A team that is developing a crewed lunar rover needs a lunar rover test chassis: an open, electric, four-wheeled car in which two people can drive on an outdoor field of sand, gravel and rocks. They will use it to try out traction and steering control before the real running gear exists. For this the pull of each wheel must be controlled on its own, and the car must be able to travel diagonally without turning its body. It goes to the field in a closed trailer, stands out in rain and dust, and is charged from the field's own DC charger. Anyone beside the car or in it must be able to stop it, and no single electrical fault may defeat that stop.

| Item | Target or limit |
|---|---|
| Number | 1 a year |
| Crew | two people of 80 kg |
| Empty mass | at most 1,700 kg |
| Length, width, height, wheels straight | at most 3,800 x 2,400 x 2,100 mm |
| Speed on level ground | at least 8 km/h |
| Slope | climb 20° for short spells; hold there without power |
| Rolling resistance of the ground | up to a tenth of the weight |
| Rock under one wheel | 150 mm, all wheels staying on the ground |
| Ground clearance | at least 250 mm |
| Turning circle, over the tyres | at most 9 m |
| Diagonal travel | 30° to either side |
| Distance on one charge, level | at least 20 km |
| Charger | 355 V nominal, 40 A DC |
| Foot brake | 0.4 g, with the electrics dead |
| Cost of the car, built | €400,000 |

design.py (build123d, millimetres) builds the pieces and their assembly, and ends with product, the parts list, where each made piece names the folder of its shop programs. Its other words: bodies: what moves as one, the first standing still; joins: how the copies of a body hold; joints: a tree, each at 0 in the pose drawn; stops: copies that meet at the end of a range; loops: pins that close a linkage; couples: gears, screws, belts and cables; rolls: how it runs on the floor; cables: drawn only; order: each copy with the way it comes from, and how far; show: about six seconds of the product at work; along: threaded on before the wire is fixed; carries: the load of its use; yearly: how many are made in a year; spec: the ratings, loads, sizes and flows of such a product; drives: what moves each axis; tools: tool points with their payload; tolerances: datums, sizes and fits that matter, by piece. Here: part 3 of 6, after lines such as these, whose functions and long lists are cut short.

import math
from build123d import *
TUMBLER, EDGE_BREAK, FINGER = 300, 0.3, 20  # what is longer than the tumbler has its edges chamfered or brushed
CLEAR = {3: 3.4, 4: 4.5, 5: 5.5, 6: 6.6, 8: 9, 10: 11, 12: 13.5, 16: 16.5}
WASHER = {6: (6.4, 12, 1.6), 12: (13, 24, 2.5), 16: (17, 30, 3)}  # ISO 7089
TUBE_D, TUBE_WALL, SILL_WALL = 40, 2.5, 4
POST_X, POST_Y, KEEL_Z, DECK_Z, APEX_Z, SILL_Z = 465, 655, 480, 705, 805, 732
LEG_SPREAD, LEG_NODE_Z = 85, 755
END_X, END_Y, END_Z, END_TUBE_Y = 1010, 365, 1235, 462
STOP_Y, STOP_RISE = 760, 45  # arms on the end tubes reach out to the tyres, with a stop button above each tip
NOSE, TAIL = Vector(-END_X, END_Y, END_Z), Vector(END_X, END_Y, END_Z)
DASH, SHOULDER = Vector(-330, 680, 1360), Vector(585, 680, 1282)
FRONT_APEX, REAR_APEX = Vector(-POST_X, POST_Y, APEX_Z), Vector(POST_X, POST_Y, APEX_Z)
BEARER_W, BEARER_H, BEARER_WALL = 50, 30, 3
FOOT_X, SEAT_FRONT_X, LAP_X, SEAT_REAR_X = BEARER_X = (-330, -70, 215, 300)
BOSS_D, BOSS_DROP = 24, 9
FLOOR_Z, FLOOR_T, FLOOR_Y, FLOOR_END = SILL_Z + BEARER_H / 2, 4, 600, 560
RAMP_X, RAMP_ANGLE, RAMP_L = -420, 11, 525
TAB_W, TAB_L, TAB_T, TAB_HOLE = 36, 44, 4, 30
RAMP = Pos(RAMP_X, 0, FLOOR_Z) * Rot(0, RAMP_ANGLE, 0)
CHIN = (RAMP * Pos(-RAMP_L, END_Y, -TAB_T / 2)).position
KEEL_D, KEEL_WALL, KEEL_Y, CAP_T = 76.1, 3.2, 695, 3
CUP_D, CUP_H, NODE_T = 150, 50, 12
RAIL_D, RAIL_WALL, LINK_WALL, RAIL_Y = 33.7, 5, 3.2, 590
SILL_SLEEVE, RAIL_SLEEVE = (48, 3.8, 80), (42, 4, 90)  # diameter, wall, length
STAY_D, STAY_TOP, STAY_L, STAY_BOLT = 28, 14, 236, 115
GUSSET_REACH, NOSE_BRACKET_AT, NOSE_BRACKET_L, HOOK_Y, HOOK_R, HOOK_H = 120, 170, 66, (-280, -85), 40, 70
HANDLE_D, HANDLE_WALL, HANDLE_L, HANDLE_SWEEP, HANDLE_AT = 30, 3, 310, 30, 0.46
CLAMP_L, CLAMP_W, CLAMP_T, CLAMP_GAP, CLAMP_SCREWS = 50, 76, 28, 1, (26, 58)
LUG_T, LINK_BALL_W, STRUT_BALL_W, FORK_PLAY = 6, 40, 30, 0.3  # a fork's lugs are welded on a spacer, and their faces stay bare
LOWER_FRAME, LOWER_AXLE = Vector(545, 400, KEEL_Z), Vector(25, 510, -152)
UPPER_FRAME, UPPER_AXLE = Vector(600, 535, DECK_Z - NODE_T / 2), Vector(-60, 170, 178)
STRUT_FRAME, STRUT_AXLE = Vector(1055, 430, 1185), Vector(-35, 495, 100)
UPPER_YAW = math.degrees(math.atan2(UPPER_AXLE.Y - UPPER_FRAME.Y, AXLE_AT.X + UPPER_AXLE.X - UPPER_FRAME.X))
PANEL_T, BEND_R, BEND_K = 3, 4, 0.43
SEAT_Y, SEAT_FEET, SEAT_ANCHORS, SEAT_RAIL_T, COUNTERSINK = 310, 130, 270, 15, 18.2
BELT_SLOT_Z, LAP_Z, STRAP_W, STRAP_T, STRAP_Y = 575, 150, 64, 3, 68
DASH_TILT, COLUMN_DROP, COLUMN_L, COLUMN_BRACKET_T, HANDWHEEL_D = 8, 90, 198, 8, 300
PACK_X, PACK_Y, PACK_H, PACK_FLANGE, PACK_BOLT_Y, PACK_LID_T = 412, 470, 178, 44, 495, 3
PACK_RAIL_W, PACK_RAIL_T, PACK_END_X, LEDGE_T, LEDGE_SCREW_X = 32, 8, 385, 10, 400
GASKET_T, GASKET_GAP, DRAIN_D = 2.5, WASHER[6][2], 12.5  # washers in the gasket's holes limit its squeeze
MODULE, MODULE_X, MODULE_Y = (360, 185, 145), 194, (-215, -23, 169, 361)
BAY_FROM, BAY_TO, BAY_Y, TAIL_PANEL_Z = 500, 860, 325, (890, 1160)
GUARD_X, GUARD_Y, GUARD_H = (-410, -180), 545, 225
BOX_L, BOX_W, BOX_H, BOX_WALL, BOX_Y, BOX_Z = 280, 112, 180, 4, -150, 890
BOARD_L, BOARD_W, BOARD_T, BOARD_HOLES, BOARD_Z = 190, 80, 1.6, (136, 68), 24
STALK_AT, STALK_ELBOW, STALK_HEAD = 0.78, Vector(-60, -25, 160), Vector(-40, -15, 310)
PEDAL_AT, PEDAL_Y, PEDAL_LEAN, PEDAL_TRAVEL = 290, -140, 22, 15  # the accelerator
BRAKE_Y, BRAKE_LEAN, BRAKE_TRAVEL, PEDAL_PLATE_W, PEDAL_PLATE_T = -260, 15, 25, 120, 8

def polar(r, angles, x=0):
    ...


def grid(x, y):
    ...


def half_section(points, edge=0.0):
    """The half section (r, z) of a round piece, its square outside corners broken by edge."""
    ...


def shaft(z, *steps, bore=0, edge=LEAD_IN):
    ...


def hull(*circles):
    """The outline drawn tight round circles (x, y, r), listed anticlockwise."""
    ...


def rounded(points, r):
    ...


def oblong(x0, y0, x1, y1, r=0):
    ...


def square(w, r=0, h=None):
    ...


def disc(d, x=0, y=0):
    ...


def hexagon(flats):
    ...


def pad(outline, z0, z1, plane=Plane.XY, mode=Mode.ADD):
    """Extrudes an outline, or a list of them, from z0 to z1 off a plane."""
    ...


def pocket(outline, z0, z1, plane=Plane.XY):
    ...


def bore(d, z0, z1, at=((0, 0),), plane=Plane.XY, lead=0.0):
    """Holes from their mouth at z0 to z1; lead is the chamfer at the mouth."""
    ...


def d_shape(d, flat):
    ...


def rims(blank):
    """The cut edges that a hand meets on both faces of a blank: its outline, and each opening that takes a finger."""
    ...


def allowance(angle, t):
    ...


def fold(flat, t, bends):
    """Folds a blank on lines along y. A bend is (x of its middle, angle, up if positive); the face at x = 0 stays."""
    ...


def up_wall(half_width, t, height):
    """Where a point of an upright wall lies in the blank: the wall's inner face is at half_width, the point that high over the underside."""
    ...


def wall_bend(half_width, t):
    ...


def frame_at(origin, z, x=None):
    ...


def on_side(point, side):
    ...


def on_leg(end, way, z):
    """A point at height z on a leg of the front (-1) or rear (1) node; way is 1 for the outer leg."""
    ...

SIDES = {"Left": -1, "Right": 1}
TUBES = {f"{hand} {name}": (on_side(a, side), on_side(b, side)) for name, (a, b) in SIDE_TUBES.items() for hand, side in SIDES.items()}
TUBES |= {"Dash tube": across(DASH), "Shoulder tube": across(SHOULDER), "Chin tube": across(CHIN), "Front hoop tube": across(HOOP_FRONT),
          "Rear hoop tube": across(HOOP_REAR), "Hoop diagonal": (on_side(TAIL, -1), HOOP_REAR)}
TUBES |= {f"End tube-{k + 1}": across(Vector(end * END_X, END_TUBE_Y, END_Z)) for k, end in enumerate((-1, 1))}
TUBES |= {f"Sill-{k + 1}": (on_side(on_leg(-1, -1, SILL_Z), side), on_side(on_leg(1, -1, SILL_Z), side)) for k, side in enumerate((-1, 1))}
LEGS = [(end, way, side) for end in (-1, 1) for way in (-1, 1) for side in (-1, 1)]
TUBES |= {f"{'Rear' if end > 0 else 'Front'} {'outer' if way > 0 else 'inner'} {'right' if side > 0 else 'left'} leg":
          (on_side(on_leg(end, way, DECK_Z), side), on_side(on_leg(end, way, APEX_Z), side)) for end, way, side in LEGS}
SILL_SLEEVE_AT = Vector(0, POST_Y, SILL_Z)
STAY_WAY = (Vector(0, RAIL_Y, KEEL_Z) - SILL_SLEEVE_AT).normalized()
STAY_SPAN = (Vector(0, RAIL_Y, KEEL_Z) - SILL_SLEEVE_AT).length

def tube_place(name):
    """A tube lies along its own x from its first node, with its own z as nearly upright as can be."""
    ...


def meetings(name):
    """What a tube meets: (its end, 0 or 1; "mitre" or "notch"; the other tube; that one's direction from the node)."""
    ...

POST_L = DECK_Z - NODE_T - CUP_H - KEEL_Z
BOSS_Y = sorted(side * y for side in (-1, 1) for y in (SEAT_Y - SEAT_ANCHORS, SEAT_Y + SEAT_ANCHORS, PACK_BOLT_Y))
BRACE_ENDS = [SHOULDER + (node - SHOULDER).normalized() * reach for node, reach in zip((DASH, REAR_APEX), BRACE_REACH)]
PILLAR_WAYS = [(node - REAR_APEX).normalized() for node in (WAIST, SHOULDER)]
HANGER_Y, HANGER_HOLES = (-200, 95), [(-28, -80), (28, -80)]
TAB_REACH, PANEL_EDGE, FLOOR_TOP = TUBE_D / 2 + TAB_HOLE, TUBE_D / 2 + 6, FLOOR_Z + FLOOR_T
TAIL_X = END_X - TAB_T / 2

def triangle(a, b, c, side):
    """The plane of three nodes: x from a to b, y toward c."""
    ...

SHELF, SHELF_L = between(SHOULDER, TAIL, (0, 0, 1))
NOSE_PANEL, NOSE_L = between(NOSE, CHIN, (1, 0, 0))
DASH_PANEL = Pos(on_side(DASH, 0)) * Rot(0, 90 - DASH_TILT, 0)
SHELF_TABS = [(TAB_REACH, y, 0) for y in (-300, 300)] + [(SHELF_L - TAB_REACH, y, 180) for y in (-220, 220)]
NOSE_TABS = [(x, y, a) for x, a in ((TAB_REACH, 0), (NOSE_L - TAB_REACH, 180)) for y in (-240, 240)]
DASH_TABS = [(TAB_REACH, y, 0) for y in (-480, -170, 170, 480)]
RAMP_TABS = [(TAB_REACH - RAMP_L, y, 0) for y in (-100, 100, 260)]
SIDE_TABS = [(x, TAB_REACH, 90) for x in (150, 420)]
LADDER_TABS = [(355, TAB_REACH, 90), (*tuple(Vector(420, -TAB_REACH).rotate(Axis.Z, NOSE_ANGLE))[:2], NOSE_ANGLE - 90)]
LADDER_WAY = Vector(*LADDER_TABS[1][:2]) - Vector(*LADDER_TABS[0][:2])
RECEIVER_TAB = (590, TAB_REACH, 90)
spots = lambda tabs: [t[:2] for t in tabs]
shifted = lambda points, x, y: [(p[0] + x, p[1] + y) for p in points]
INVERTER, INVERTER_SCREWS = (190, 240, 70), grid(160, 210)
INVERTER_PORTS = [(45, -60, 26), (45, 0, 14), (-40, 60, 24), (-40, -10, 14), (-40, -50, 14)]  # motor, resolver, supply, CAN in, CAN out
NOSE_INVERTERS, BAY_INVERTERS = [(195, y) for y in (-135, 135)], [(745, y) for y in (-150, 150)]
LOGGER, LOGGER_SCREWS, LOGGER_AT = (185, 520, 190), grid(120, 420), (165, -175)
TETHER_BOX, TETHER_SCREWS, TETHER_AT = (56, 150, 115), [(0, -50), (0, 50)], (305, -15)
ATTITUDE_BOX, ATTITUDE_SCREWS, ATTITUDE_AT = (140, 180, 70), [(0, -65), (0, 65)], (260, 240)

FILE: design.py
DISPLAY, DISPLAY_SCREWS, DISPLAY_AT, STOP_AT, TAIL_STOP_AT = (100, 180, 28), [(0, -60), (0, 60)], (85, 30), (90, -115), (-270, 1125)
CABIN_HUB, CABIN_HUB_AT, HUB_SOCKETS = (70, 110, 30), (105, 160), [(x, y) for y in (32, 0, -32) for x in (-22, 0, 22)]
INLET, INLET_AT, INLET_SCREWS, INLET_PORT = (70, 70, 16), (250, 950), grid(52, 52), (0, 0, 30)
# The pedal box, about its pivot: the ends of its foot, its tapped holes, its outlets (two to each circuit) and its sensor's socket
BRAKE_FOOT, BRAKE_SCREWS = (-190, 50), shifted(grid(210, 56), -70, 0)
BRAKE_PORTS, BRAKE_SOCKET = [(x, y, 10) for x, y in shifted(grid(44, 24), -120, 0)], Vector(-120, 42, 70)
PEDAL_SCREWS, COLUMN_SCREWS, PAIR_SCREWS = [(-45, 0), (45, 0)], grid(56, 56), [(0, -32), (0, 32)]
anchors = lambda *xs: [(x, side * SEAT_ANCHORS) for x in xs for side in (-1, 1)]  # the bosses beside one seat
SEAT_SCREWS = [(x, y) for x in (SEAT_FRONT_X, SEAT_REAR_X) for y in (-SEAT_FEET, SEAT_FEET)]
PACK_BOLTS, PACK_LID_SCREWS = ([(x, side * PACK_BOLT_Y) for x in xs for side in (-1, 1)] for xs in ((FOOT_X, SEAT_FRONT_X, SEAT_REAR_X), range(-381, 382, 127)))
LEDGE_SCREWS = [(end * LEDGE_SCREW_X, y) for end in (-1, 1) for y in range(-375, 376, 125)]
CABLE_HOLE, CABLE_BORE = 28, 20  # of a grommet
SHELF_CABLE_HOLE, NOSE_CABLE_HOLE = (350, -140), (58, 0)
BAY_BOLTS = [(BAY_FROM + 30, y) for y in (-290, -100, 100, 290)]

GUARD_BOLTS = [(GUARD_X[0] + 25, GUARD_Y - 24), (GUARD_X[1] - 40, GUARD_Y - 24)]
TAIL_BOLTS = [(TAIL_X - 30, z) for z in (1010, 1110)]
BOX_EARS = [(x, z) for x in (-BOX_L / 2 - 14, BOX_L / 2 + 14) for z in (35, BOX_H - 45)]


def sockets(ports, at, t):
    for x, y, d in ports:
        bore(d + 2, 0, t, shifted([(x, y)], *at))


def make_shelf():
    with BuildPart() as part:
        pad(rounded([(PANEL_EDGE, -470), (230, -450), (SHELF_L - PANEL_EDGE, -290), (SHELF_L - PANEL_EDGE, 330), (230, 450), (PANEL_EDGE, 470)], 12), 0, PANEL_T)
        bore(CLEAR[6], 0, PANEL_T, spots(SHELF_TABS) + shifted(LOGGER_SCREWS, *LOGGER_AT) + shifted(TETHER_SCREWS, *TETHER_AT) + shifted(ATTITUDE_SCREWS, *ATTITUDE_AT))
        bore(50, 0, PANEL_T, [(100, 200), (100, 330)])
        bore(CABLE_HOLE, 0, PANEL_T, [SHELF_CABLE_HOLE])
        chamfer(rims(part.part), EDGE_BREAK)
    return part.part


def make_nose_panel():
    with BuildPart() as part:
        pad(oblong(PANEL_EDGE, -290, NOSE_L - PANEL_EDGE, 290, 12), 0, PANEL_T)
        bore(CLEAR[6], 0, PANEL_T, spots(NOSE_TABS) + [p for at in NOSE_INVERTERS for p in shifted(INVERTER_SCREWS, *at)])
        for at in NOSE_INVERTERS:
            sockets(INVERTER_PORTS, at, PANEL_T)
        bore(50, 0, PANEL_T, [(NOSE_L - 66, 0)])
        bore(CABLE_HOLE, 0, PANEL_T, [NOSE_CABLE_HOLE])
        chamfer(rims(part.part), EDGE_BREAK)
    return part.part


def make_dash_panel():
    with BuildPart() as part:
        pad(oblong(PANEL_EDGE, -540, 145, 540, 12), 0, PANEL_T)
        bore(CLEAR[6], 0, PANEL_T, spots(DASH_TABS) + shifted(COLUMN_SCREWS, COLUMN_DROP, -SEAT_Y) + shifted(DISPLAY_SCREWS, *DISPLAY_AT) + shifted(PAIR_SCREWS, *CABIN_HUB_AT))
        bore(41, 0, PANEL_T, [(COLUMN_DROP, -SEAT_Y)])
        bore(22.4, 0, PANEL_T, [STOP_AT, DISPLAY_AT])
        bore(56, 0, PANEL_T, [(92, y) for y in (-420, 245, 325, 405)])
        chamfer(rims(part.part), EDGE_BREAK)
    return part.part


def make_column_bracket():
    """Welded under the dash tube; it takes the driver's weight on the handwheel off the dash panel"""
    with BuildPart() as part:
        pad(hull((TUBE_D / 2, 70, 0), (TUBE_D / 2, -70, 0), (COLUMN_DROP + 32, -32, 16), (COLUMN_DROP + 32, 32, 16)), -COLUMN_BRACKET_T, 0)
        bore(41, 0, -COLUMN_BRACKET_T, [(COLUMN_DROP, 0)])
        bore(CLEAR[6], 0, -COLUMN_BRACKET_T, shifted(COLUMN_SCREWS, COLUMN_DROP, 0))
    return part.part


def make_pedal_plate():
    """Welded to the chin tube under the floor; it takes the push on the brake pedal"""
    with BuildPart() as part:
        pad(oblong(PEDAL_AT - RAMP_L + TUBE_D / 2, -PEDAL_PLATE_W / 2, BRAKE_FOOT[1] + 5, PEDAL_PLATE_W / 2, 4), -PEDAL_PLATE_T, 0)
        bore(CLEAR[8], 0, -PEDAL_PLATE_T, BRAKE_SCREWS)
        bore(12, 0, -PEDAL_PLATE_T, spots(BRAKE_PORTS))
    return part.part


def make_seat_rail():
    """Screwed under a seat, which then goes in and comes out from above"""
    cone = half_section([(0, 0), (COUNTERSINK / 2, 0), (0, COUNTERSINK / 2)])
    with BuildPart() as part:
        pad(square(BEARER_W, 8, 2 * SEAT_ANCHORS + 40), 0, SEAT_RAIL_T)
        chamfer(rims(part.part), EDGE_BREAK)
        bore(CLEAR[12], 0, SEAT_RAIL_T, anchors(0))
        bore(CLEAR[8], 0, SEAT_RAIL_T, [(0, -SEAT_FEET), (0, SEAT_FEET)])
        add([Pos(0, y) * Solid.revolve(cone, 360, Axis.Z) for y in (-SEAT_FEET, SEAT_FEET)], mode=Mode.SUBTRACT)
    return part.part


def make_ladder():
    length = LADDER_WAY.length
    with BuildPart() as part:
        pad(hull((0, 0, 22), (30, -30, 5), (100, -30, 5), (length, 0, 20), (100, 30, 5), (30, 30, 5)), 0, PANEL_T)
        bore(CLEAR[6], 0, PANEL_T, [(0, 0), (length, 0)])
        bore(28, 0, PANEL_T, [(42, 0), (82, 0)])
        bore(18, 0, PANEL_T, [(x, 0) for x in range(118, int(length) - 26, 27)])
    return part.part


def make_side_panel():
    with BuildPart() as part:
        pad(rounded([(70, PANEL_EDGE), (480, PANEL_EDGE), (480, 130), (125, 130), (70, 80)], 8), 0, PANEL_T)
        bore(CLEAR[6], 0, PANEL_T, spots(SIDE_TABS))
        bore(24, 0, PANEL_T, [(190, 90), (245, 90)])
        chamfer(rims(part.part), EDGE_BREAK)
    return part.part


RAMP_SETBACK = (BEND_R + FLOOR_T) * math.tan(math.radians(RAMP_ANGLE / 2))
RAMP_FLAT = RAMP_X + 2 * RAMP_SETBACK - allowance(RAMP_ANGLE, FLOOR_T)
FLOOR_BENDS = [(RAMP_X + RAMP_SETBACK - allowance(RAMP_ANGLE, FLOOR_T) / 2, RAMP_ANGLE)]
FLOOR_CABLE_HOLE = (-60, 0)


def holes(d, points):
    return [disc(d, *p) for p in points]


def floor_flat():
    nose = RAMP_FLAT - RAMP_L + PANEL_EDGE
    seats = [p for side in (-1, 1) for p in shifted(anchors(*BEARER_X), 0, side * SEAT_Y)]
    ramp, brake = spots(RAMP_TABS) + shifted(PEDAL_SCREWS, -PEDAL_AT, PEDAL_Y), (RAMP_FLAT - PEDAL_AT, BRAKE_Y)
    blank = rounded([(FLOOR_END, -FLOOR_Y), (FLOOR_END, FLOOR_Y), (RAMP_X - 70, FLOOR_Y), (nose, 325), (nose, -325), (RAMP_X - 70, -FLOOR_Y)], 20)
    return blank - [*holes(CLEAR[12], seats), *holes(CLEAR[16], shifted([FLOOR_CABLE_HOLE], RAMP_FLAT, 0)), *holes(12, shifted(spots(BRAKE_PORTS), *brake)), *holes(CLEAR[8], shifted(BRAKE_SCREWS, *brake)),
                    *holes(CLEAR[6], BAY_BOLTS + [(x, side * y) for x, y in GUARD_BOLTS for side in (-1, 1)] + shifted(ramp, RAMP_FLAT, 0))]


def make_floor():
    with BuildPart() as part:
        fold(floor_flat(), FLOOR_T, FLOOR_BENDS)
    return part.part


GUARD_BENDS = [(wall_bend(20, PANEL_T), 90)]


def guard_flat(hand):
    """x = 0 lies 20 inside the wall; y runs along the car, forward on the right."""
    front, rear = GUARD_X
    up = lambda z: up_wall(20, PANEL_T, z)
    outline = [(-20, front), (up(30), front), (up(GUARD_H), rear - 20), (up(GUARD_H - 20), rear), (-20, rear)]
    return rounded([(x, -hand * y) for x, y in outline][::-hand], 6) - [*holes(CLEAR[6], [(y - GUARD_Y + 20, -hand * x) for x, y in GUARD_BOLTS]), *holes(16, [(up(75), -hand * (front + 95)), (up(135), -hand * (front + 165))])]


def make_left_guard():
    with BuildPart() as part:
        fold(guard_flat(-1), PANEL_T, GUARD_BENDS)
    return part.part


def make_right_guard():
    with BuildPart() as part:
        fold(guard_flat(1), PANEL_T, GUARD_BENDS)
    return part.part


BAY_CABLE_HOLE = (610, 0)
BAY_BENDS = [(way * wall_bend(BAY_Y, PANEL_T), 90) for way in (-1, 1)]


def bay_flat():
    """x runs across the car to the left, y to the tail."""
    up = lambda z: up_wall(BAY_Y, PANEL_T, z - FLOOR_TOP)
    cheek = [(up(790), BAY_FROM), (up(860), BAY_FROM + 60), (up(1150), 800), (up(1150), TAIL_X - 9), (up(970), TAIL_X - 9), (up(790), BAY_TO)]
    across_car = lambda points: [(-y, x) for x, y in points]
    bolts = across_car(BAY_BOLTS + [p for at in BAY_INVERTERS for p in shifted(INVERTER_SCREWS, *at)]) + [(way * up(z), x) for x, z in TAIL_BOLTS for way in (-1, 1)]
    ports = [disc(d + 2, -y - at[1], x + at[0]) for at in BAY_INVERTERS for x, y, d in INVERTER_PORTS]
    return rounded(cheek + [(-x, y) for x, y in reversed(cheek)], 8) - [*holes(CLEAR[6], bolts), *ports, disc(CABLE_HOLE, -BAY_CABLE_HOLE[1], BAY_CABLE_HOLE[0]), *holes(30, [(way * up(1040), 920) for way in (-1, 1)])]


def make_equipment_bay():
    with BuildPart() as part:
        fold(bay_flat(), PANEL_T, BAY_BENDS)
    return part.part


TAIL_BENDS = [(way * wall_bend(BAY_Y + PANEL_T + 0.1, PANEL_T), 90) for way in (-1, 1)]
HANGER_BOLTS = [(y + x, END_Z - TUBE_D / 2 + z) for y in HANGER_Y for x, z in HANGER_HOLES]


def tail_flat():
    """x runs across the car to the left, y upward."""
    up = lambda x: up_wall(BAY_Y + PANEL_T + 0.1, PANEL_T, TAIL_X - x)
    bolts = [(-y, z) for y, z in HANGER_BOLTS + shifted(BOX_EARS, BOX_Y, BOX_Z) + shifted(INLET_SCREWS, *INLET_AT)] + [(way * up(x), z) for x, z in TAIL_BOLTS for way in (-1, 1)]
    edge = up(TAIL_X - 45)
    return oblong(-edge, TAIL_PANEL_Z[0], edge, TAIL_PANEL_Z[1], 8) - [
        *holes(CLEAR[6], bolts), disc(22.4, *TAIL_STOP_AT), disc(INLET_PORT[2] + 2, -INLET_AT[0], INLET_AT[1]), oblong(-200, 920, -40, 1070, 25)]


def make_tail_panel():
    with BuildPart() as part:
        fold(tail_flat(), PANEL_T, TAIL_BENDS)
    return part.part


# ================================================================ battery

PACK_TOP = SILL_Z - BEARER_H / 2 - BOSS_DROP - PACK_LID_T - GASKET_GAP
PACK = Pos(0, 0, PACK_TOP - PACK_H - PANEL_T) * Rot(0, 0, -90)
PACK_FLOOR = PACK_TOP - PACK_H
PACK_RIM = up_wall(PACK_Y, PANEL_T, PACK_H - BEND_R) + allowance(90, PANEL_T) / 2
PACK_BENDS = [(way * x, angle) for x, angle in ((PACK_RIM, -90), (wall_bend(PACK_Y, PANEL_T), 90)) for way in (-1, 1)]
MODULES = [(end * MODULE_X, y) for end in (-1, 1) for y in MODULE_Y]
MODULE_SCREWS, MODULE_POLES = [(-140, 0), (140, 0)], [(-110, -55), (-110, 55)]
CONTACTOR_AT, FUSE_AT, PRECHARGE_AT, MONITOR_AT = [(190, -390), (310, -390)], (70, -390), (127, -390), (-300, -390)
VENT, VENT_AT, VENT_PORT, DRAINS = (56, 88, 20), (-390, 110), (0, 0, 38), [(-30, -440), (30, -440)]
# Boxes on the outer walls: size, place (x, height over the pack's floor), tapped holes
CONVERTER, CONVERTER_AT, CONVERTER_SCREWS = (150, 64, 88), (-220, 122), [(-55, 0), (55, 0)]
SERVICE_PLUG, SERVICE_AT, SERVICE_SCREWS = (56, 100, 70), (-113, 104), [(0, -40), (0, 40)]
JUNCTION, JUNCTION_AT, JUNCTION_SCREWS = (260, 130, 85), (130, 90), grid(220, 90)
AUXILIARY, AUXILIARY_AT, AUXILIARY_SCREWS = (290, 130, 88), (118, 90), grid(190, 90)
SERVICE_PORTS, JUNCTION_PORTS = [(0, -14, 16), (0, 14, 16)], [(-20, 20, 16), (50, 20, 16), (-80, 20, 12)]
PACK_WALL_HOLES = [(-390, 128), (-345, 128), (MODULE_Y[-1] + MODULE_POLES[1][1], 155)]


def pack_flat():
    """x runs across the car to the left, y to the tail."""
    wall = lambda side, points: [(-side * up_wall(PACK_Y, PANEL_T, z + PANEL_T), x) for x, z in points]
    rim = lambda y: PACK_RIM + allowance(90, PANEL_T) / 2 + y - PACK_Y - PANEL_T - BEND_R
    floor = [p for at in MODULES for p in shifted(MODULE_SCREWS, *at)]
    small = [(-y, x) for at in (*CONTACTOR_AT, FUSE_AT, PRECHARGE_AT, MONITOR_AT) for x, y in shifted(PAIR_SCREWS, *at)]
    small += wall(-1, shifted(CONVERTER_SCREWS, *CONVERTER_AT) + shifted(SERVICE_SCREWS, *SERVICE_AT) + shifted(JUNCTION_SCREWS, *JUNCTION_AT)) + wall(1, shifted(AUXILIARY_SCREWS, *AUXILIARY_AT))
    ports = wall(-1, shifted(spots(SERVICE_PORTS), *SERVICE_AT) + shifted(spots(JUNCTION_PORTS), *JUNCTION_AT))
    on_rim = lambda points: [(math.copysign(rim(abs(y)), y), x) for x, y in points]
    return square(2 * rim(PACK_Y + PACK_FLANGE), 8, 2 * PACK_X) - [
        *holes(CLEAR[8], [(-y, x) for x, y in floor]), *holes(CLEAR[12], on_rim(PACK_BOLTS)), *holes(CLEAR[6], small + on_rim(PACK_LID_SCREWS)), *holes(18, ports),
        *holes(DRAIN_D, [(-y, x) for x, y in DRAINS])]


def make_battery_tray():
    with BuildPart() as part:
        fold(pack_flat(), PANEL_T, PACK_BENDS)
    return part.part


def pack_wall_outline():
    return hull((BEND_R - PACK_Y, BEND_R, BEND_R), (PACK_Y - BEND_R, BEND_R, BEND_R), (PACK_Y, PACK_H, 0), (-PACK_Y, PACK_H, 0))


def make_battery_end():
    """Its ears close the corners where the tray's rim bends away."""
    bend = BEND_R + PANEL_T
    with BuildPart() as part:
        pad(pack_wall_outline(), -PANEL_T / 2, PANEL_T / 2)
        pad(oblong(-PACK_Y - PANEL_T, PACK_H - bend, PACK_Y + PANEL_T, PACK_H), -PANEL_T / 2, PANEL_T / 2)
        bore(2 * bend, -PANEL_T, PANEL_T, [(side * (PACK_Y + bend), PACK_H - bend) for side in (-1, 1)])
        bore(VENT_PORT[2] + 2, -PANEL_T, PANEL_T, [VENT_AT])
        bore(CLEAR[6], -PANEL_T, PANEL_T, shifted(PAIR_SCREWS, *VENT_AT))
    return part.part


def make_battery_ledge():
    """The flange along the outside of an end plate, which takes the lid's screws."""
    with BuildPart() as part:
        pad(oblong(PACK_END_X + PANEL_T / 2, -PACK_Y, PACK_X, PACK_Y), -LEDGE_T, 0)
        bore(6, 0, -LEDGE_T, [p for p in LEDGE_SCREWS if p[0] > 0])
        chamfer(rims(part.part), EDGE_BREAK)
    return part.part


def make_battery_web():
    with BuildPart() as part:
        pad(pack_wall_outline(), -PANEL_T / 2, PANEL_T / 2)
        bore(CABLE_HOLE, -PANEL_T, PANEL_T, PACK_WALL_HOLES)
    return part.part


def pack_outline():
    return square(2 * PACK_X, 8, 2 * (PACK_Y + PACK_FLANGE))


def make_battery_lid():
    with BuildPart() as part:
        pad(pack_outline(), 0, PACK_LID_T)
        bore(CLEAR[12], 0, PACK_LID_T, PACK_BOLTS)
        bore(CLEAR[6], 0, PACK_LID_T, PACK_LID_SCREWS + LEDGE_SCREWS)
        chamfer(rims(part.part), EDGE_BREAK)
    return part.part


PACK_SHIM = (13, 19, GASKET_GAP)  # DIN 988


def make_battery_gasket():
    """Closed-cell foam, drawn at its free thickness."""
    with BuildPart() as part:
        pad(pack_outline() - square(2 * PACK_END_X - PANEL_T, 5, 2 * PACK_Y), 0, GASKET_T)
        bore(PACK_SHIM[1], 0, GASKET_T, PACK_BOLTS)
        bore(WASHER[6][1], 0, GASKET_T, PACK_LID_SCREWS + LEDGE_SCREWS)
    return part.part


def make_battery_rail():
    """Lies under the tray's rim: it spreads the load of the hanger bolts and takes the lid's screws."""
    along = lambda points: sorted({(x, 0) for x, _ in points})
    with BuildPart() as part:
        pad(square(2 * PACK_X, 4, PACK_RAIL_W), 0, PACK_RAIL_T)
        bore(CLEAR[12], 0, PACK_RAIL_T, along(PACK_BOLTS))
        bore(6, 0, PACK_RAIL_T, along(PACK_LID_SCREWS))
        chamfer(rims(part.part), EDGE_BREAK)
    return part.part


# ================================================================ bought equipment

def casing(size, screws, ports=(), fins=0, d=6):
    """A sealed case on z = 0, with tapped holes and sockets in its base, and cooling fins on top."""
    length, width, height = size
    pad(square(length, 6, width), 0, height)
    if fins:
        pocket([square(length + 2, 0, width / fins / 2).moved(Pos(0, width * ((k + 1) / (fins + 1) - 0.5))) for k in range(fins)], height, height - 14)
    if ports:
        pad([disc(across_port, x, y) for x, y, across_port in ports], 0, -16)
    bore(d, 0, 14, screws)


def side_sockets(size, sockets_at):
    """Sockets (end, y, z, d) on a case's two end faces."""
    for end, y, z, d in sockets_at:
        pad(disc(d, y, z), end * size[0] / 2, end * (size[0] / 2 + 12), Plane.YZ)


JUNCTION_SOCKETS = [(-1, -45, 22, 22), (-1, -45, 60, 22), (-1, -15, 42, 14), (1, -35, 22, 22), (1, -35, 60, 22), (1, 30, 42, 14), (1, -2, 42, 22)]
CONVERTER_SOCKETS = [(-1, 8, 42, 14), (-1, -14, 66, 14)]
AUXILIARY_SOCKETS = [(end, y, z, 16) for end in (-1, 1) for y, z in ((35, 22), (35, 60), (0, 22), (0, 60))]


def make_battery_module():
    with BuildPart() as part:
        casing(MODULE, MODULE_SCREWS, d=8)
        pad([square(24, 3).moved(Pos(*p)) for p in MODULE_POLES], MODULE[2], MODULE[2] + 20)
    return part.part


def make_contactor():
    with BuildPart() as part:
        casing((56, 84, 20), PAIR_SCREWS)
        pad(disc(54), 20, 56)
        pad([disc(12, 0, y) for y in (-15, 15)], 56, 66)
    return part.part


def make_precharge_unit():
    with BuildPart() as part:
        casing((44, 84, 40), PAIR_SCREWS)
        pad([disc(8, 0, y) for y in (-15, 15)], 40, 50)
    return part.part


def make_battery_vent():
    with BuildPart() as part:
        casing(VENT, PAIR_SCREWS, [VENT_PORT])
        pocket([Pos(0, y) * square(36, 2, 5) for y in (-12, 0, 12)], VENT[2], VENT[2] - 4)
    return part.part


def make_drain_valve():
    """Water runs in through the slots of its nut; its inside is undrawn"""
    with BuildPart() as part:
        pad(disc(12), -13, 0)
        pad(hexagon(19), 0, 8)
        bore(4, 8, 2)
    return part.part


def make_charge_inlet():
    with BuildPart() as part:
        casing(INLET, INLET_SCREWS, [INLET_PORT])
        revolve(shaft(INLET[2] - 1, (46, 34), (54, 46), edge=2), Axis.Z)
    return part.part


def make_cabin_hub():
    with BuildPart() as part:
        casing(CABIN_HUB, PAIR_SCREWS)
        pad(holes(14, HUB_SOCKETS), CABIN_HUB[2], CABIN_HUB[2] + 12)
    return part.part


def make_main_fuse():
    with BuildPart() as part:
        casing((44, 110, 44), PAIR_SCREWS)
        pad([disc(12, 0, y) for y in (-40, 40)], 44, 54)
    return part.part


def make_cell_monitor():
    with BuildPart() as part:
        casing((120, 110, 40), PAIR_SCREWS)
    return part.part


def make_converter():
    with BuildPart() as part:
        casing(CONVERTER, CONVERTER_SCREWS)
        side_sockets(CONVERTER, CONVERTER_SOCKETS)
        pocket([oblong(x - 5, -CONVERTER[1], x + 5, 14 - CONVERTER[1] / 2) for x in range(-56, 57, 16)], 18, CONVERTER[2])
    return part.part


def make_service_plug():
    with BuildPart() as part:
        casing(SERVICE_PLUG, SERVICE_SCREWS, SERVICE_PORTS)
        pad(square(20, 4, 84), SERVICE_PLUG[2], SERVICE_PLUG[2] + 18)
        pocket(oblong(-30, SERVICE_PLUG[2], 30, SERVICE_PLUG[2] + 11), -11, 11, Plane.YZ)
    return part.part


def make_junction_box():
    with BuildPart() as part:
        casing(JUNCTION, JUNCTION_SCREWS, JUNCTION_PORTS, fins=4)
        side_sockets(JUNCTION, JUNCTION_SOCKETS)
    return part.part


def make_auxiliary_battery():
    with BuildPart() as part:
        casing(AUXILIARY, AUXILIARY_SCREWS)
        side_sockets(AUXILIARY, AUXILIARY_SOCKETS)
    return part.part


def make_inverter():
    with BuildPart() as part:
        casing(INVERTER, INVERTER_SCREWS, INVERTER_PORTS, fins=11)
    return part.part


def make_logger_case():
    length, width, height = LOGGER
    with BuildPart() as part:
        pad(square(length - 8, 16, width - 8), 0, height)
        fillet(part.edges().group_by(Axis.Z)[-1], 10)
        pad(square(length, 20, width), height - 44, height - 32)
        for plane in (Plane.XZ.offset(width / 2 - 5), Plane.XZ.offset(1 - width / 2)):
            pad([rounded([(s * 34, 20), (s * 42, 20), (s * 56, height - 42), (s * 48, height - 42)][::s], 0) for s in (-1, 1)] + [oblong(-36, 20, 36, 28)], 0, 4, plane)
        pad([oblong(length / 2 - 6, y - 22, length / 2 + 6, y + 22, 3) for y in (-150, 150)], height - 70, height - 18)
        pad(square(24, 5, 130), height, height + 22)
        pocket(oblong(-48, height, 48, height + 12), -13, 13, Plane.YZ)
        bore(6, 0, 14, LOGGER_SCREWS)
    return part.part


def make_tether_box():
    with BuildPart() as part:
        casing(TETHER_BOX, TETHER_SCREWS)
    return part.part


def make_attitude_sensor():
    with BuildPart() as part:
        casing(ATTITUDE_BOX, ATTITUDE_SCREWS, fins=6)
    return part.part


def make_satellite_receiver():
    with BuildPart() as part:
        casing((84, 76, 36), [(0, -18)])
    return part.part


def make_display():
    with BuildPart() as part:
        casing(DISPLAY, DISPLAY_SCREWS, [(0, 0, 16)])
        pocket(square(DISPLAY[0] - 14, 2, DISPLAY[1] - 14), DISPLAY[2], DISPLAY[2] - 1.5)
    return part.part


def make_stop_button():
    with BuildPart() as part:
        revolve(half_section([(0, -40), (10.5, -40), (10.5, -12), (11, -12), (11, 0), (15, 0), (15, 10), (11, 10), (11, 18), (20, 18), (20, 26), (13, 32), (0, 33)]), Axis.Z)
    return part.part


PEDAL_PIN = Pos(0, 0, 26)


def pedal_way(lean, travel):
    """The slot in which a pedal's lever swings from stop to stop, and the bore of its pin."""
    edges = [tuple(Vector(x, y).rotate(Axis.Z, a))[:2] for a, x, y in ((lean, 8.02, 0), (lean, 8.02, 140), (lean + travel, -8.02, 140), (lean + travel, -8.02, 0))]
    for outline in (rounded(edges, 0), disc(24.4)):
        pocket(Pos(0, PEDAL_PIN.position.Z) * outline, -6.1, 6.1, Plane.XZ)
    bore(12.1, -31, 31, [(0, PEDAL_PIN.position.Z)], Plane.XZ)


def make_brake_unit():
    """The pedal pushes its tandem master cylinder at 5 : 1: 320 N at the foot make 32 bar and 0.5 g, with no power. Its push rod is undrawn"""
    with BuildPart() as part:
        pad(oblong(BRAKE_FOOT[0], -40, BRAKE_FOOT[1], 40, 6), 0, 16)
        pad(hull((-150, 16, 0), (30, 16, 0), (0, 34, 20), (-24, 80, 12), (-150, 80, 0)), -20, 20, Plane.XZ)
        pad(disc(44, 0, BRAKE_SOCKET.Z), -75, BRAKE_FOOT[0] + 10, Plane.YZ)
        pad(oblong(-175, -22, -105, 22, 10), BRAKE_SOCKET.Z + 14, 118)
        pad(disc(30, -150), 118, 126)
        pad(disc(18, BRAKE_SOCKET.X, BRAKE_SOCKET.Z), 0, -BRAKE_SOCKET.Y, Plane.XZ)
        pad([disc(d, x, y) for x, y, d in BRAKE_PORTS], 0, -16)
        pedal_way(BRAKE_LEAN, BRAKE_TRAVEL)
        bore(8, 0, 14, BRAKE_SCREWS)
    return part.part


def make_pedal_base():
    """Holds the accelerator's return spring and its sensor."""
    with BuildPart() as part:
        casing((120, 60, 16), PEDAL_SCREWS)
        pad(hull((-34, 16, 0), (30, 16, 0), (0, 34, 20), (-26, 42, 10)), -20, 20, Plane.XZ)
        pedal_way(PEDAL_LEAN, PEDAL_TRAVEL)
    return part.part


def pedal_lever(reach, tread):
    with BuildPart() as part:
        pad([disc(24)], -6, 6, Plane.XZ)
        pad(oblong(-8, 0, 8, reach + 25), -6, 6, Plane.XZ)
        pad(disc(12), -20, 20, Plane.XZ)
        pad(Pos(0, reach) * square(tread[0], 10, tread[1]), 8, 16, Plane.YZ)
    return part.part


def make_pedal():
    return pedal_lever(155, (60, 80))


def make_brake_pedal():
    return pedal_lever(230, (80, 60))


def make_column_unit():
    """z = 0 is the back of its bracket."""
    with BuildPart() as part:
        pad(square(80, 10), -24, 0)
        revolve(shaft(-150, (76, -24), (40, COLUMN_L - 70)), Axis.Z)
        bore(22.1, -100, COLUMN_L)
        bore(6, 0, -14, COLUMN_SCREWS)
    return part.part


def make_column_shaft():
    with BuildPart() as part:
        pad(disc(22), -99.9, COLUMN_L - 60)
        pad(d_shape(18, 7), COLUMN_L - 60, COLUMN_L - 31)
        pad(disc(12), COLUMN_L - 31, COLUMN_L - 10)
    return part.part


def make_handwheel():
    with BuildPart() as part:
        Torus(HANDWHEEL_D / 2 - 15, 15)
        revolve(shaft(-60, (50, -36), (76, -30)), Axis.Z)
        for turn in (Rot(0, 0, a) for a in (0, 100, 260)):
            pad(rounded([(25, -36), (HANDWHEEL_D / 2 - 16, -3), (HANDWHEEL_D / 2 - 16, 3), (25, -30)], 0), -11, 11, Plane(turn * Plane.XZ.location))
        pocket(d_shape(18, 7), -60, -30)
    return part.part


# Height over the floor, x of the shell's back, half its width
SEAT_ROWS = [(SEAT_RAIL_T, 375, 195), (70, 415, 230), (170, 440, 240), (300, 470, 240), (420, 495, 240), (520, 515, 260), (600, 528, 225), (680, 540, 160), (770, 546, 140), (820, 540, 95)]
SEAT_RIM = [(-150, 10), (-168, 90), (-150, 185), (-95, 228), (100, 275), (280, 315), (340, 390), (372, 520), (415, 590), (440, 690), (460, 830)]


def make_seat():
    plan = lambda z, front, back, half: Pos(0, 0, z) * oblong(front, -half, back, half, min(90, half - 12)).face()
    with BuildPart() as part:
        loft([plan(z, -280, back, half) for z, back, half in SEAT_ROWS])
        loft([plan(72, -400, 320, 150), plan(105, -400, 362, 192), *(plan(z, -400, back - 55, half - 30) for z, back, half in SEAT_ROWS[2:-1]), plan(835, -400, 490, 100)], mode=Mode.SUBTRACT)
        with BuildSketch(Plane.XZ):
            with BuildLine():
                Spline(*SEAT_RIM)
                Polyline(SEAT_RIM[-1], (-420, 830), (-420, 10), SEAT_RIM[0])
            make_face()
        extrude(amount=300, both=True, mode=Mode.SUBTRACT)
        bore(8, SEAT_RAIL_T, SEAT_RAIL_T + 22, SEAT_SCREWS)
        pocket([Pos(y, BELT_SLOT_Z) * square(STRAP_W + 12, 10, 36) for y in (-STRAP_Y, STRAP_Y)], 400, 600, Plane.YZ)
        pocket(Pos(LAP_X, LAP_Z) * square(STRAP_W + 16, 10, 36), -300, 300, Plane.XZ)
    return part.part


def make_harness():
    """The lap belt's end plates are bolted to a bearer; the shoulder straps are wrapped round the shoulder tube, and their tails hang."""
    webbing = lambda path: Face(Wire.make_polygon(path, close=False).offset_2d(STRAP_T / 2))
    floor, lap, (x, z), wrap = STRAP_T / 2, 86, (SHOULDER.X, SHOULDER.Z - FLOOR_TOP), TUBE_D / 2 + STRAP_T
    shoulder = [(LAP_X, lap + 1), (305, lap + 6), (352, 145), (402, 300), (450, BELT_SLOT_Z - 10), (460, BELT_SLOT_Z), (540, BELT_SLOT_Z), (x, z + wrap - 1)]
    half = [(SEAT_ANCHORS + 18, floor), (254, floor), (252, LAP_Z - 10), (244, LAP_Z), (196, LAP_Z), (170, 108), (120, lap)]
    with BuildPart() as part:
        pad(webbing(half + [(-y, z) for y, z in reversed(half)]), LAP_X - STRAP_W / 2, LAP_X + STRAP_W / 2, Plane.YZ)
        for y in (-STRAP_Y, STRAP_Y):
            pad([webbing(shoulder), disc(2 * wrap, x, z), webbing([(x - wrap + 1, z), (x - wrap - 6, z - 60), (505, 270)])], y - STRAP_W / 2, y + STRAP_W / 2, Plane.XZ)
        bore(TUBE_D, -SEAT_FEET, SEAT_FEET, [(x, z)], Plane.XZ)
        pad(disc(60, LAP_X), lap, lap + 18)
        bore(CLEAR[12], -1, 6, anchors(LAP_X))
    return part.part


COIL_DROP, COIL_WIRE, BUNDLE_R = 56, 10, 14.5


def make_coil(radius):
    with BuildPart() as part:
        with BuildSketch(Plane.XZ):
            with Locations((radius, 0), *polar(BUNDLE_R - COIL_WIRE / 2 - 0.5, range(0, 360, 60), radius)):
                Circle(COIL_WIRE / 2 + 0.3)
        revolve(axis=Axis.Z)
    return part.part


def make_coil_strap(stand_off):
    loop = lambda t: hull((0, 0, TUBE_D / 2 + t), (-COIL_DROP, stand_off, BUNDLE_R + t))
    with BuildPart() as part:
        pad(loop(1.5) - loop(0), -4, 4, Plane.YZ)
    return part.part


STALK_RAIL = on_side(DASH - NOSE, -1).normalized()


def make_camera_stalk():
    with BuildPart() as part:
        pad(hull((0, 0, 28), (-28, -16, 0), (28, -16, 0)) - hull((0, 0, TUBE_D / 2), (0, -30, TUBE_D / 2)), -16, 16, Plane((0, 0, 0), x_dir=Vector(0, 0, 1).cross(STALK_RAIL), z_dir=STALK_RAIL))
        foot = Vector(0, 0, 36)
        for a, b, d in ((Vector(0, 0, 26), foot, 14), (foot, STALK_ELBOW, 10), (STALK_ELBOW, STALK_HEAD - (0, 0, 20), 12), (STALK_HEAD - (0, 0, 20), STALK_HEAD, 14),
                        (STALK_HEAD, STALK_HEAD + (0, 0, 7), 6), (STALK_ELBOW, STALK_ELBOW + (32, 0, 0), 7), (STALK_ELBOW + (32, 0, 0), STALK_ELBOW + (40, 0, 0), 20)):
            pad(disc(d), 0, (b - a).length, Plane(a, z_dir=b - a))
        with Locations(foot, STALK_ELBOW, STALK_HEAD - (0, 0, 20)):
            Sphere(11)
    return part.part


def make_camera():
    with BuildPart() as part:
        pad(oblong(-33, 0, 33, 48, 8), -16, 16, Plane.YZ)
        pad(disc(28, 12, 28), 16, 26, Plane.YZ)
        bore(6, 0, 9)
    return part.part


# ================================================================ controller

BOX = Pos(TAIL_X + 10 + BOX_W / 2, BOX_Y, BOX_Z) * Rot(0, 0, 90)
BOX_LID_SCREWS, BOX_GROMMETS = grid(BOX_L - 16, BOX_W - 16), [*grid(BOARD_L + 44, 52), (BOARD_L / 2 + 22, 0)]  # one for each lead
BOX_GROMMET, TAPPING_PILOT = (14, BOX_WALL, 6.1), 2.3


def make_controller_box():
    with BuildPart() as part:
        pad(square(BOX_L, 8, BOX_W), 0, BOX_H)
        pocket(square(BOX_L - 2 * BOX_WALL, 4, BOX_W - 2 * BOX_WALL), BOX_WALL, BOX_H)
        pad(holes(11, BOX_LID_SCREWS), BOX_WALL, BOX_H)
        pad(holes(8, grid(*BOARD_HOLES)), BOX_WALL, BOARD_Z)
        pad([hull((x, z, 11), (x - math.copysign(30, x), z, 11)) for x, z in BOX_EARS], -BOX_W / 2 - 10, -BOX_W / 2 + 2, Plane.XZ)
        bore(CLEAR[6], -BOX_W, 0, BOX_EARS, Plane.XZ)
        bore(TAPPING_PILOT, BOARD_Z, BOARD_Z - 10, grid(*BOARD_HOLES))
        bore(TAPPING_PILOT, BOX_H, BOX_H - 10, BOX_LID_SCREWS)
        bore(BOX_GROMMET[0], 0, BOX_WALL, BOX_GROMMETS)
    return part.part


def make_controller_lid():
    with BuildPart() as part:
        pad(square(BOX_L + 7, 11, BOX_W + 7), -16, 2.5)
        chamfer(part.edges().group_by(Axis.Z)[-1], 1.5)
        pocket(square(BOX_L + 0.8, 8.4, BOX_W + 0.8), -16, 0)
        bore(3.3, 0, 3, BOX_LID_SCREWS)
    return part.part


def make_controller_board():
    with BuildPart() as part:
        pad(square(BOARD_L, 0, BOARD_W), 0, BOARD_T)
        bore(3.2, 0, BOARD_T, grid(*BOARD_HOLES))
    return part.part


def make_grommet(hole, wall, inside):
    with BuildPart() as part:
        revolve(shaft(-2, (hole + 2, 0), (hole, wall), (hole + 2, wall + 2), bore=inside, edge=0), Axis.Z)
    return part.part


def make_cable_gland():
    with BuildPart() as part:
        revolve(shaft(-12, (16, 0), (19, 22), edge=1), Axis.Z)
        pad(hexagon(22), 0, 5)
        bore(8.5, -12, 22)
    return part.part


def make_tapping_screw():
    with BuildPart() as part:
        revolve(shaft(-9.5, (2.9, 0), (5.6, 2.4), edge=0), Axis.Z)
    return part.part


# ================================================================ how it goes together
# Screws in tapped holes, tie rods and ball nuts are set with medium thread locker; through bolts have lock nuts, rod ends jam nuts, and wheel nuts go on dry.

places, bodies, order, joins = {}, {"frame": []}, [], []
joints, loops, couples, drives, stops, cables, wheels = [], [], [], [], [], [], []
UP, DOWN, FLIP, HERE = (0, 0, 1), (0, 0, -1), Rot(180, 0, 0), Location()
xyz = lambda v: [round(c, 4) for c in v]
point = lambda place, *p: xyz((place * Pos(*p)).position)
heading = lambda place, way: xyz((place * Pos(*Vector(way).normalized())).position - place.position)

class Bench:
    """A group of pieces that is put together on its own, in the coordinates of "at"."""

    def __init__(self, name, at=HERE, body="frame"):
        self.name, self.at, self.body, self.steps = name, at, body, []

    def copy(self, piece, place, body=None):
        places.setdefault(piece, []).append(self.at * place)
        name = f"{piece}-{len(places[piece])}"
        bodies.setdefault(body or self.body, []).append(name)
        return name

    def step(self, names, way=UP, travel=60, then=(), **how):
        """It comes from "travel" along "way"; "then" are the further moves of its way out."""
        if then:
            how["path"] = [Vector(way).normalized() * travel, *then]
        if "path" in how:
            how["path"] = [xyz(Vector(heading(self.at, move)) * Vector(move).length) for move in how["path"]]
        elif self.steps and "in_place" not in how:
            how |= {"from": heading(self.at, way), "travel": travel}
        self.steps.append({"put": names, **how})

    def put(self, piece, place=HERE, way=UP, travel=60, body=None, **held):
        """held: weld=, press=, ... name the copies that this one is joined to."""
        name = self.copy(piece, place, body)
        self.step([name], way, travel, **{k: held.pop(k) for k in ("path", "then", "in_place") if k in held})
        joins.extend([name, other, kind] for kind, others in held.items() for other in ([others] if isinstance(others, str) else others))
        return name

    def screws(self, piece, place, at=((0, 0),), travel=None, body=None):
        """Screws or nuts at points of a face, which go in along its z."""
        names = [self.copy(piece, place * Pos(*p), body) for p in at]
        self.step(names, heading(place, UP), travel or 20 + int(piece.rpartition("x")[2] if "x" in piece[-4:] else 20))
        return names

    def bolts(self, piece, nut, place, at, grip, nut_travel=None):
        """One after the other, each with its nut."""
        for p in at:
            self.screws(piece, place * Pos(*p))
            self.screws(nut, place * Pos(*p, -grip) * FLIP, travel=nut_travel)

    def unit(self, parts, way=UP, travel=60, then=()):
        """The parts (piece, place, body) of one bought unit."""
        names = [self.copy(*part) for part in parts]
        self.step(names, way, travel, then)
        return names

    def bearing(self, kind, place, inner, outer, way, travel=60):
        return self.unit([(f"{kind} inner ring", place, inner), (f"{kind} outer ring", place, outer)], way, travel)

    def add(self, group, way=UP, travel=200, **how):
        order.append({"group": group.name, "steps": group.steps})
        self.step([f"@{group.name}"], way, travel, **how)


def hinge(name, on, moves, place, way=UP, kind="hinge", **more):
    joints.append({"name": name, "type": kind, "on": on, "moves": moves, "at": point(place), "axis": heading(place, way), **more})


def press(*pairs):
    joins.extend([a, b, "press"] for a, b in pairs)


def weld(*pairs):
    joins.extend([a, b, "weld"] for a, b in pairs)


ENDS = {"front": -1, "rear": 1}
turned = lambda end: Rot(0, 0, 90 - 90 * end)
car = Bench("car")


# ---------------------------------------------------------------- frame: MIG welded in a jig, then powder coated

# The tubes in the order of their laying, each with the way from which it comes
FRAME_ORDER = {
    "Front inner right leg": (-1, 0, 0), "Front inner left leg": (-1, 0, 0), "Rear inner right leg": (1, 0, 0), "Rear inner left leg": (1, 0, 0),
    "Front outer right leg": (0, 0, 1), "Front outer left leg": (0, 0, 1), "Rear outer right leg": (0, 0, 1), "Rear outer left leg": (0, 0, 1),
    "Right chin rail": (0, 0, 1), "Left chin rail": (0, 0, 1), "Chin tube": (0, 0, 1), "Right tail strut": (0, 0, 1), "Left tail strut": (0, 0, 1),
    "Right nose strut": (0, 0, 1), "Left nose strut": (0, 0, 1), "Right nose upright": (-1, 0, 0), "Left nose upright": (-1, 0, 0), "Right rear pillar": (0, 0, 1),
    "Left rear pillar": (0, 0, 1), "Right middle pillar": (-1, 0, 1), "Right door bar": (0, 0, 1), "Left middle pillar": (-1, 0, 1), "Left door bar": (0, 0, 1),
    "Right dash pillar": (0, 0, 1), "Left dash pillar": (0, 0, 1), "End tube-2": (0, 0, 1), "End tube-1": (0, 0, 1), "Right tail rail": (-1, 0, 2),
    "Left tail rail": (-1, 0, 2), "Shoulder tube": (0, 0, 1), "Right dash brace": (1, -2, 0), "Left dash brace": (1, 0, 0), "Right nose rail": (0, 0, 1),
    "Left nose rail": (0, 0, 1), "Right waist rail": (0, 0, 1), "Dash tube": (1, -1, 1), "Left waist rail": (0, -1, 2), "Hoop diagonal": (0, 0, 1),
    "Right hoop stay": (0, 1, 1), "Left hoop stay": (0, 0, 1), "Right hoop pillar": (0, 1, 1), "Left hoop pillar": (0, -1, 1), "Right hoop leg": (0, 0, 1),
    "Left hoop leg": (0, 0, 1), "Rear hoop tube": (0, 0, 1), "Right hoop top": (0, 0, 1), "Left hoop top": (0, 0, 1), "Front hoop tube": (0, 0, 1),
}
# Tubes of one node that others keep apart
APART = [{f"{hand} {a}", f"{hand} {b}"} for hand in SIDES for a, b in (
    ("tail rail", "waist rail"), ("hoop stay", "tail strut"), ("door bar", "hoop leg"), ("nose rail", "nose upright"), ("hoop leg", "middle pillar"))]
APART += [{f"{leg} {hand.lower()} leg", f"{hand} {tube}"} for hand in SIDES for leg, tube in (
    ("Front outer", "door bar"), ("Front inner", "dash pillar"), ("Rear outer", "middle pillar"), ("Rear inner", "rear pillar"))]
APART += [{"Rear hoop tube", "Right hoop pillar"}, {"Hoop diagonal", "Left tail strut"}]


def piece_of(tube):
    return tube.partition("-")[0]


def lug_pair(bench, piece, place, gap, to, way, travel=50):
    """Two lugs either side of a ball; their bolt runs along the place's z."""
    return [bench.put(piece, place * Pos(0, 0, z), way, travel, weld=to) for z in (-(gap + FORK_PLAY) / 2 - LUG_T, (gap + FORK_PLAY) / 2)]


def lug_place(start, eye, bolt=(0, 1, 0)):
    return frame_at(start, bolt, eye - start)


tube_copy, sill_sleeves, bearers = {}, {}, []
for side, name in ((-1, "Sill-1"), (1, "Sill-2")):
    sill = Bench(f"sleeved sill {side + 2}")
    tube_copy[name] = sill.put("Sill", tube_place(name))
    sill_sleeves[side] = sill.put("Sill sleeve", Pos(-SILL_SLEEVE[2] / 2, side * POST_Y, SILL_Z), (1, 0, 0), 520, weld=tube_copy[name])
    car.add(sill, (0, side, 0), 60)
    bearers = bearers or [car.put("Bearer", Pos(x, 0, SILL_Z) * Rot(0, 0, 90), (0, 1, 0)) for x in BEARER_X]
    weld(*((bearer, tube_copy[name]) for bearer in bearers))
for bearer, x in zip(bearers, BEARER_X):
    for y in BOSS_Y:
        car.put("Bearer boss", Pos(x, y, FLOOR_Z), UP, 50, weld=bearer)
for name, way in FRAME_ORDER.items():
    tube_copy[name] = car.put(piece_of(name), tube_place(name), way, 90)
weld(*sorted({tuple(sorted((tube_copy[name], tube_copy[other]))) for name in TUBES for _, _, other, _ in meetings(name) if {name, other} not in APART}))

keel = Bench("keel")
keel_tubes = {-1: keel.put("Keel tube", Pos(-POST_X, -KEEL_Y, KEEL_Z) * Rot(0, 0, 90))}
rails, rail_sleeves = {}, {}
for side in (-1, 1):
    rails[side] = keel.put("Keel rail", Pos(-POST_X, side * RAIL_Y, KEEL_Z), (1, 0, 0), weld=keel_tubes[-1])
    rail_sleeves[side] = keel.put("Rail sleeve", Pos(-RAIL_SLEEVE[2] / 2, side * RAIL_Y, KEEL_Z), (1, 0, 0), 540, weld=rails[side])
keel_tubes[1] = keel.put("Keel tube", Pos(POST_X, -KEEL_Y, KEEL_Z) * Rot(0, 0, 90), (1, 0, 0), 80, weld=list(rails.values()))
node_plates = {}
for end in (-1, 1):
    for side in (-1, 1):
        foot = Vector(end * POST_X, side * POST_Y, KEEL_Z)
        keel.put("Keel cap", frame_at(Vector(foot.X, side * KEEL_Y, KEEL_Z), (0, side, 0)), (0, side, 0), weld=keel_tubes[end])
        keel_lug = lug_place(Vector(foot.X, side * LOWER_FRAME.Y, KEEL_Z), Vector(end * LOWER_FRAME.X, side * LOWER_FRAME.Y, KEEL_Z))
        lug_pair(keel, "Keel lug", keel_lug, LINK_BALL_W, keel_tubes[end], (end, 0, 0))
        post = keel.put("Post", frame_at(foot, (1, 0, 0), UP), UP, weld=keel_tubes[end])
        cup = keel.put("Cup", Pos(foot) * Pos(0, 0, POST_L), UP, weld=post)
        node = Pos(foot.X, foot.Y, DECK_Z - NODE_T / 2) * turned(end) * (FLIP if side * end < 0 else HERE)
        node_plates[end, side] = keel.put("Node plate", node * Pos(0, 0, -NODE_T / 2), UP, weld=cup)
        fork = node * Pos(UPPER_FRAME.X - POST_X, UPPER_FRAME.Y - POST_Y) * Rot(0, 0, UPPER_YAW) * Rot(90, 0, 0)
        lug_pair(keel, "Upper fork", fork, LINK_BALL_W, node_plates[end, side], heading(fork, (1, 0, 0)))
car.add(keel, DOWN, 300)
weld(*((tube_copy[name], node_plates[end, side]) for (end, _, side), name in zip(LEGS, list(TUBES)[-len(LEGS):])))

for side in (-1, 1):
    top, way = on_side(SILL_SLEEVE_AT, side), on_side(STAY_WAY, side)
    stay = car.put("Stay", frame_at(top, way, (1, 0, 0)), path=[(80, 0, 0), way * 6.5, Vector(0, -side * way.Z, side * way.Y) * 80], weld=sill_sleeves[side])
    cheek = frame_at(top + way * STAY_SPAN, (1, 0, 0), -way)
    for z, out in ((STAY_D / 2, 1), (-STAY_D / 2 - LUG_T, -1)):
        car.put("Stay cheek", cheek * Pos(0, 0, z), (out, 0, 0), 50, then=[(0, 0, 25), (0, side * 200, 0)], weld=[rail_sleeves[side], stay])
    for end, name in ((-1, "End tube-1"), (1, "End tube-2")):
        stop_arm = car.put("Stop arm", frame_at((end * END_X, side * END_TUBE_Y, END_Z), UP, (0, side, 0)), (0, side, 0), weld=tube_copy[name])
        car.put("Tube cap", frame_at((end * END_X, side * STOP_Y, END_Z), (0, side, 0), UP), (0, side, 0), weld=stop_arm)
        hanger = lug_place(Vector(end * END_X, side * STRUT_FRAME.Y, END_Z), Vector(end * STRUT_FRAME.X, side * STRUT_FRAME.Y, STRUT_FRAME.Z))
        lug_pair(car, "Strut hanger", hanger, STRUT_BALL_W, tube_copy[name], heading(hanger, (1, 0, 0)))


def weld_tabs(plane, tabs, tubes):
    for (x, y, angle), tube in zip(tabs, tubes):
        place = plane * Pos(x, y) * Rot(0, 0, angle) * Pos(-TAB_HOLE, 0)
        car.put("Tab", place, heading(place, (1, 0, 0)), 20, weld=tube_copy[tube])


weld_tabs(SHELF, SHELF_TABS, ["Shoulder tube"] * 2 + ["End tube-2"] * 2)
weld_tabs(NOSE_PANEL, NOSE_TABS, ["End tube-1"] * 2 + ["Chin tube"] * 2)
weld_tabs(DASH_PANEL, DASH_TABS, ["Dash tube"] * 4)
weld_tabs(RAMP * Pos(0, 0, -TAB_T / 2), RAMP_TABS, ["Chin tube"] * len(RAMP_TABS))
car.put("Pedal plate", RAMP * Pos(-PEDAL_AT, BRAKE_Y), heading(RAMP, (1, 0, 0)), 20, weld=tube_copy["Chin tube"])
car.put("Column bracket", DASH_PANEL * Pos(0, -SEAT_Y, TAB_T / 2), heading(DASH_PANEL, (1, 0, 0)), 20, weld=tube_copy["Dash tube"])
nose_side = {side: triangle(NOSE, DASH, FRONT_APEX, side) for side in (-1, 1)}
tail_side = {side: triangle(on_leg(1, 1, LEG_NODE_Z), TAIL, SHOULDER, side) for side in (-1, 1)}
for hand, side in SIDES.items():
    weld_tabs(nose_side[side], LADDER_TABS, [f"{hand} nose rail", f"{hand} nose strut"])
    weld_tabs(tail_side[side], SIDE_TABS, [f"{hand} tail strut"] * 2)
weld_tabs(nose_side[-1], [RECEIVER_TAB], ["Left nose rail"])
for y in HANGER_Y:
    car.put("Tail hanger", frame_at((END_X, y, END_Z - TUBE_D / 2), (1, 0, 0), (0, 1, 0)), DOWN, 40, weld=tube_copy["End tube-2"])
for y in HOOK_Y:
    car.put("Cable hook", frame_at((END_X, y, END_Z + TUBE_D / 2), (1, 0, 0), (0, 1, 0)), (1, 0, 0), 40, weld=tube_copy["End tube-2"])
for hand, side in SIDES.items():
    brace = triangle(*BRACE_ENDS, SHOULDER, side)
    car.put("Shoulder brace", brace, on_side(BRACE_ENDS[0] + BRACE_ENDS[1] - SHOULDER * 2, side), 60, weld=[tube_copy[f"{hand} {tube}"] for tube in ("waist rail", "rear pillar")])
    gusset = triangle(REAR_APEX, REAR_APEX + PILLAR_WAYS[0] + PILLAR_WAYS[1], SHOULDER, side)
    car.put("Pillar gusset", gusset, UP, 40, weld=[tube_copy[f"{hand} {tube} pillar"] for tube in ("middle", "rear")])
nose_bracket = triangle(NOSE, CHIN, NOSE - (1, 0, 0), -1) * Pos(NOSE_BRACKET_AT, TUBE_D / 2) * Rot(0, 0, 90)
car.put("Nose bracket", nose_bracket, (-1, 0, 0), 20, weld=tube_copy["Left nose upright"])
for side in (-1, 1):
    car.bolts("Hexagon bolt M8x55", "Lock nut M8", frame_at(on_side(SILL_SLEEVE_AT + STAY_WAY * (STAY_SPAN - STAY_BOLT), side) + (STAY_D / 2 + LUG_T, 0, 0), (1, 0, 0)), [(0, 0)], STAY_D + 2 * LUG_T)


# ---------------------------------------------------------------- floor, panels, seats and controls

def mount(bench, piece, face, at, screws, t=PANEL_T, screw="Cap screw M6x12", travel=40, **how):
    """A bought box on top of a panel whose top is "face", screwed from behind."""
    name = bench.put(piece, face * Pos(*at), heading(face, UP), travel, **how)
    bench.screws(screw, face * Pos(*at, -t) * FLIP, [(x, -y) for x, y in screws])
    return name


def grommet_in(bench, panel, piece, place):
    bench.put(piece, place, heading(place, DOWN), 20, press=panel)


for hand, side in SIDES.items():
    start, end = TUBES[f"{hand} middle pillar"]
    along = end - start
    clamp = frame_at(end - along * HANDLE_AT, along.cross(Vector(0, side, 0).cross(along)), along)
    handle = Bench(f"{hand} handle", clamp)
    outer = handle.put("Handle clamp")
    bar = frame_at((0, 0, CLAMP_T), (1, 0, 0), Vector(0, 0, 1).rotate(Axis.X, side * HANDLE_SWEEP)) * (HERE if side < 0 else FLIP)
    tube = handle.put("Handle", bar, UP, 30, weld=outer)
    handle.put("Handle cap", bar * Pos(HANDLE_L, 0, 0) * Rot(0, 90, 0), heading(bar, (1, 0, 0)), 20, weld=tube)
    car.add(handle, heading(clamp, UP), 60)
    car.put("Clamp cap", clamp * FLIP, heading(clamp, DOWN), 30, clamp=tube_copy[f"{hand} middle pillar"])
    joins.append([outer, tube_copy[f"{hand} middle pillar"], "clamp"])
    car.screws("Cap screw M8x50", clamp * Pos(0, 0, -CLAMP_T) * FLIP, grid(*CLAMP_SCREWS))

on_tabs = lambda plane, t=PANEL_T: plane * Pos(0, 0, TAB_T / 2 + t)
FLOOR, RAMP_TOP = Pos(0, 0, FLOOR_TOP), RAMP * Pos(0, 0, FLOOR_T)
car.put("Floor", Pos(0, 0, FLOOR_Z), path=[(0, 0, 8), (2100, 0, 0)])
car.screws("Cap screw M12x25", FLOOR, [p for side in (-1, 1) for p in shifted(anchors(FOOT_X), 0, side * SEAT_Y)])
car.bolts("Cable gland", "Gland nut", RAMP_TOP, [FLOOR_CABLE_HOLE], FLOOR_T)
car.bolts("Cap screw M6x16", "Lock nut M6", RAMP_TOP, spots(RAMP_TABS), FLOOR_T + TAB_T)

SHELF_TOP, NOSE_TOP, DASH_TOP = on_tabs(SHELF), on_tabs(NOSE_PANEL), on_tabs(DASH_PANEL)
nose = Bench("nose")
grommet_in(nose, nose.put("Nose panel", on_tabs(NOSE_PANEL, 0)), "Large grommet", on_tabs(NOSE_PANEL, 0) * Pos(*NOSE_CABLE_HOLE))
inverter_at = {("front", side): NOSE_TOP * Pos(*at) for side, at in zip((-1, 1), NOSE_INVERTERS)}
for place in inverter_at.values():
    mount(nose, "Inverter", place, (0, 0), INVERTER_SCREWS)
car.add(nose, (1, 0, 0), 900, then=[(0, 0, 700)])
car.bolts("Cap screw M6x16", "Lock nut M6", NOSE_TOP, spots(NOSE_TABS), PANEL_T + TAB_T)
over_the_shoulder = [(-800, 0, 0), (0, 0, 700)]
shelf = car.put("Shelf", on_tabs(SHELF, 0), path=[(-7, 0, 18), (-52, 0, 20), (-30, 0, 27), *over_the_shoulder])
grommet_in(car, shelf, "Large grommet", on_tabs(SHELF, 0) * Pos(*SHELF_CABLE_HOLE))
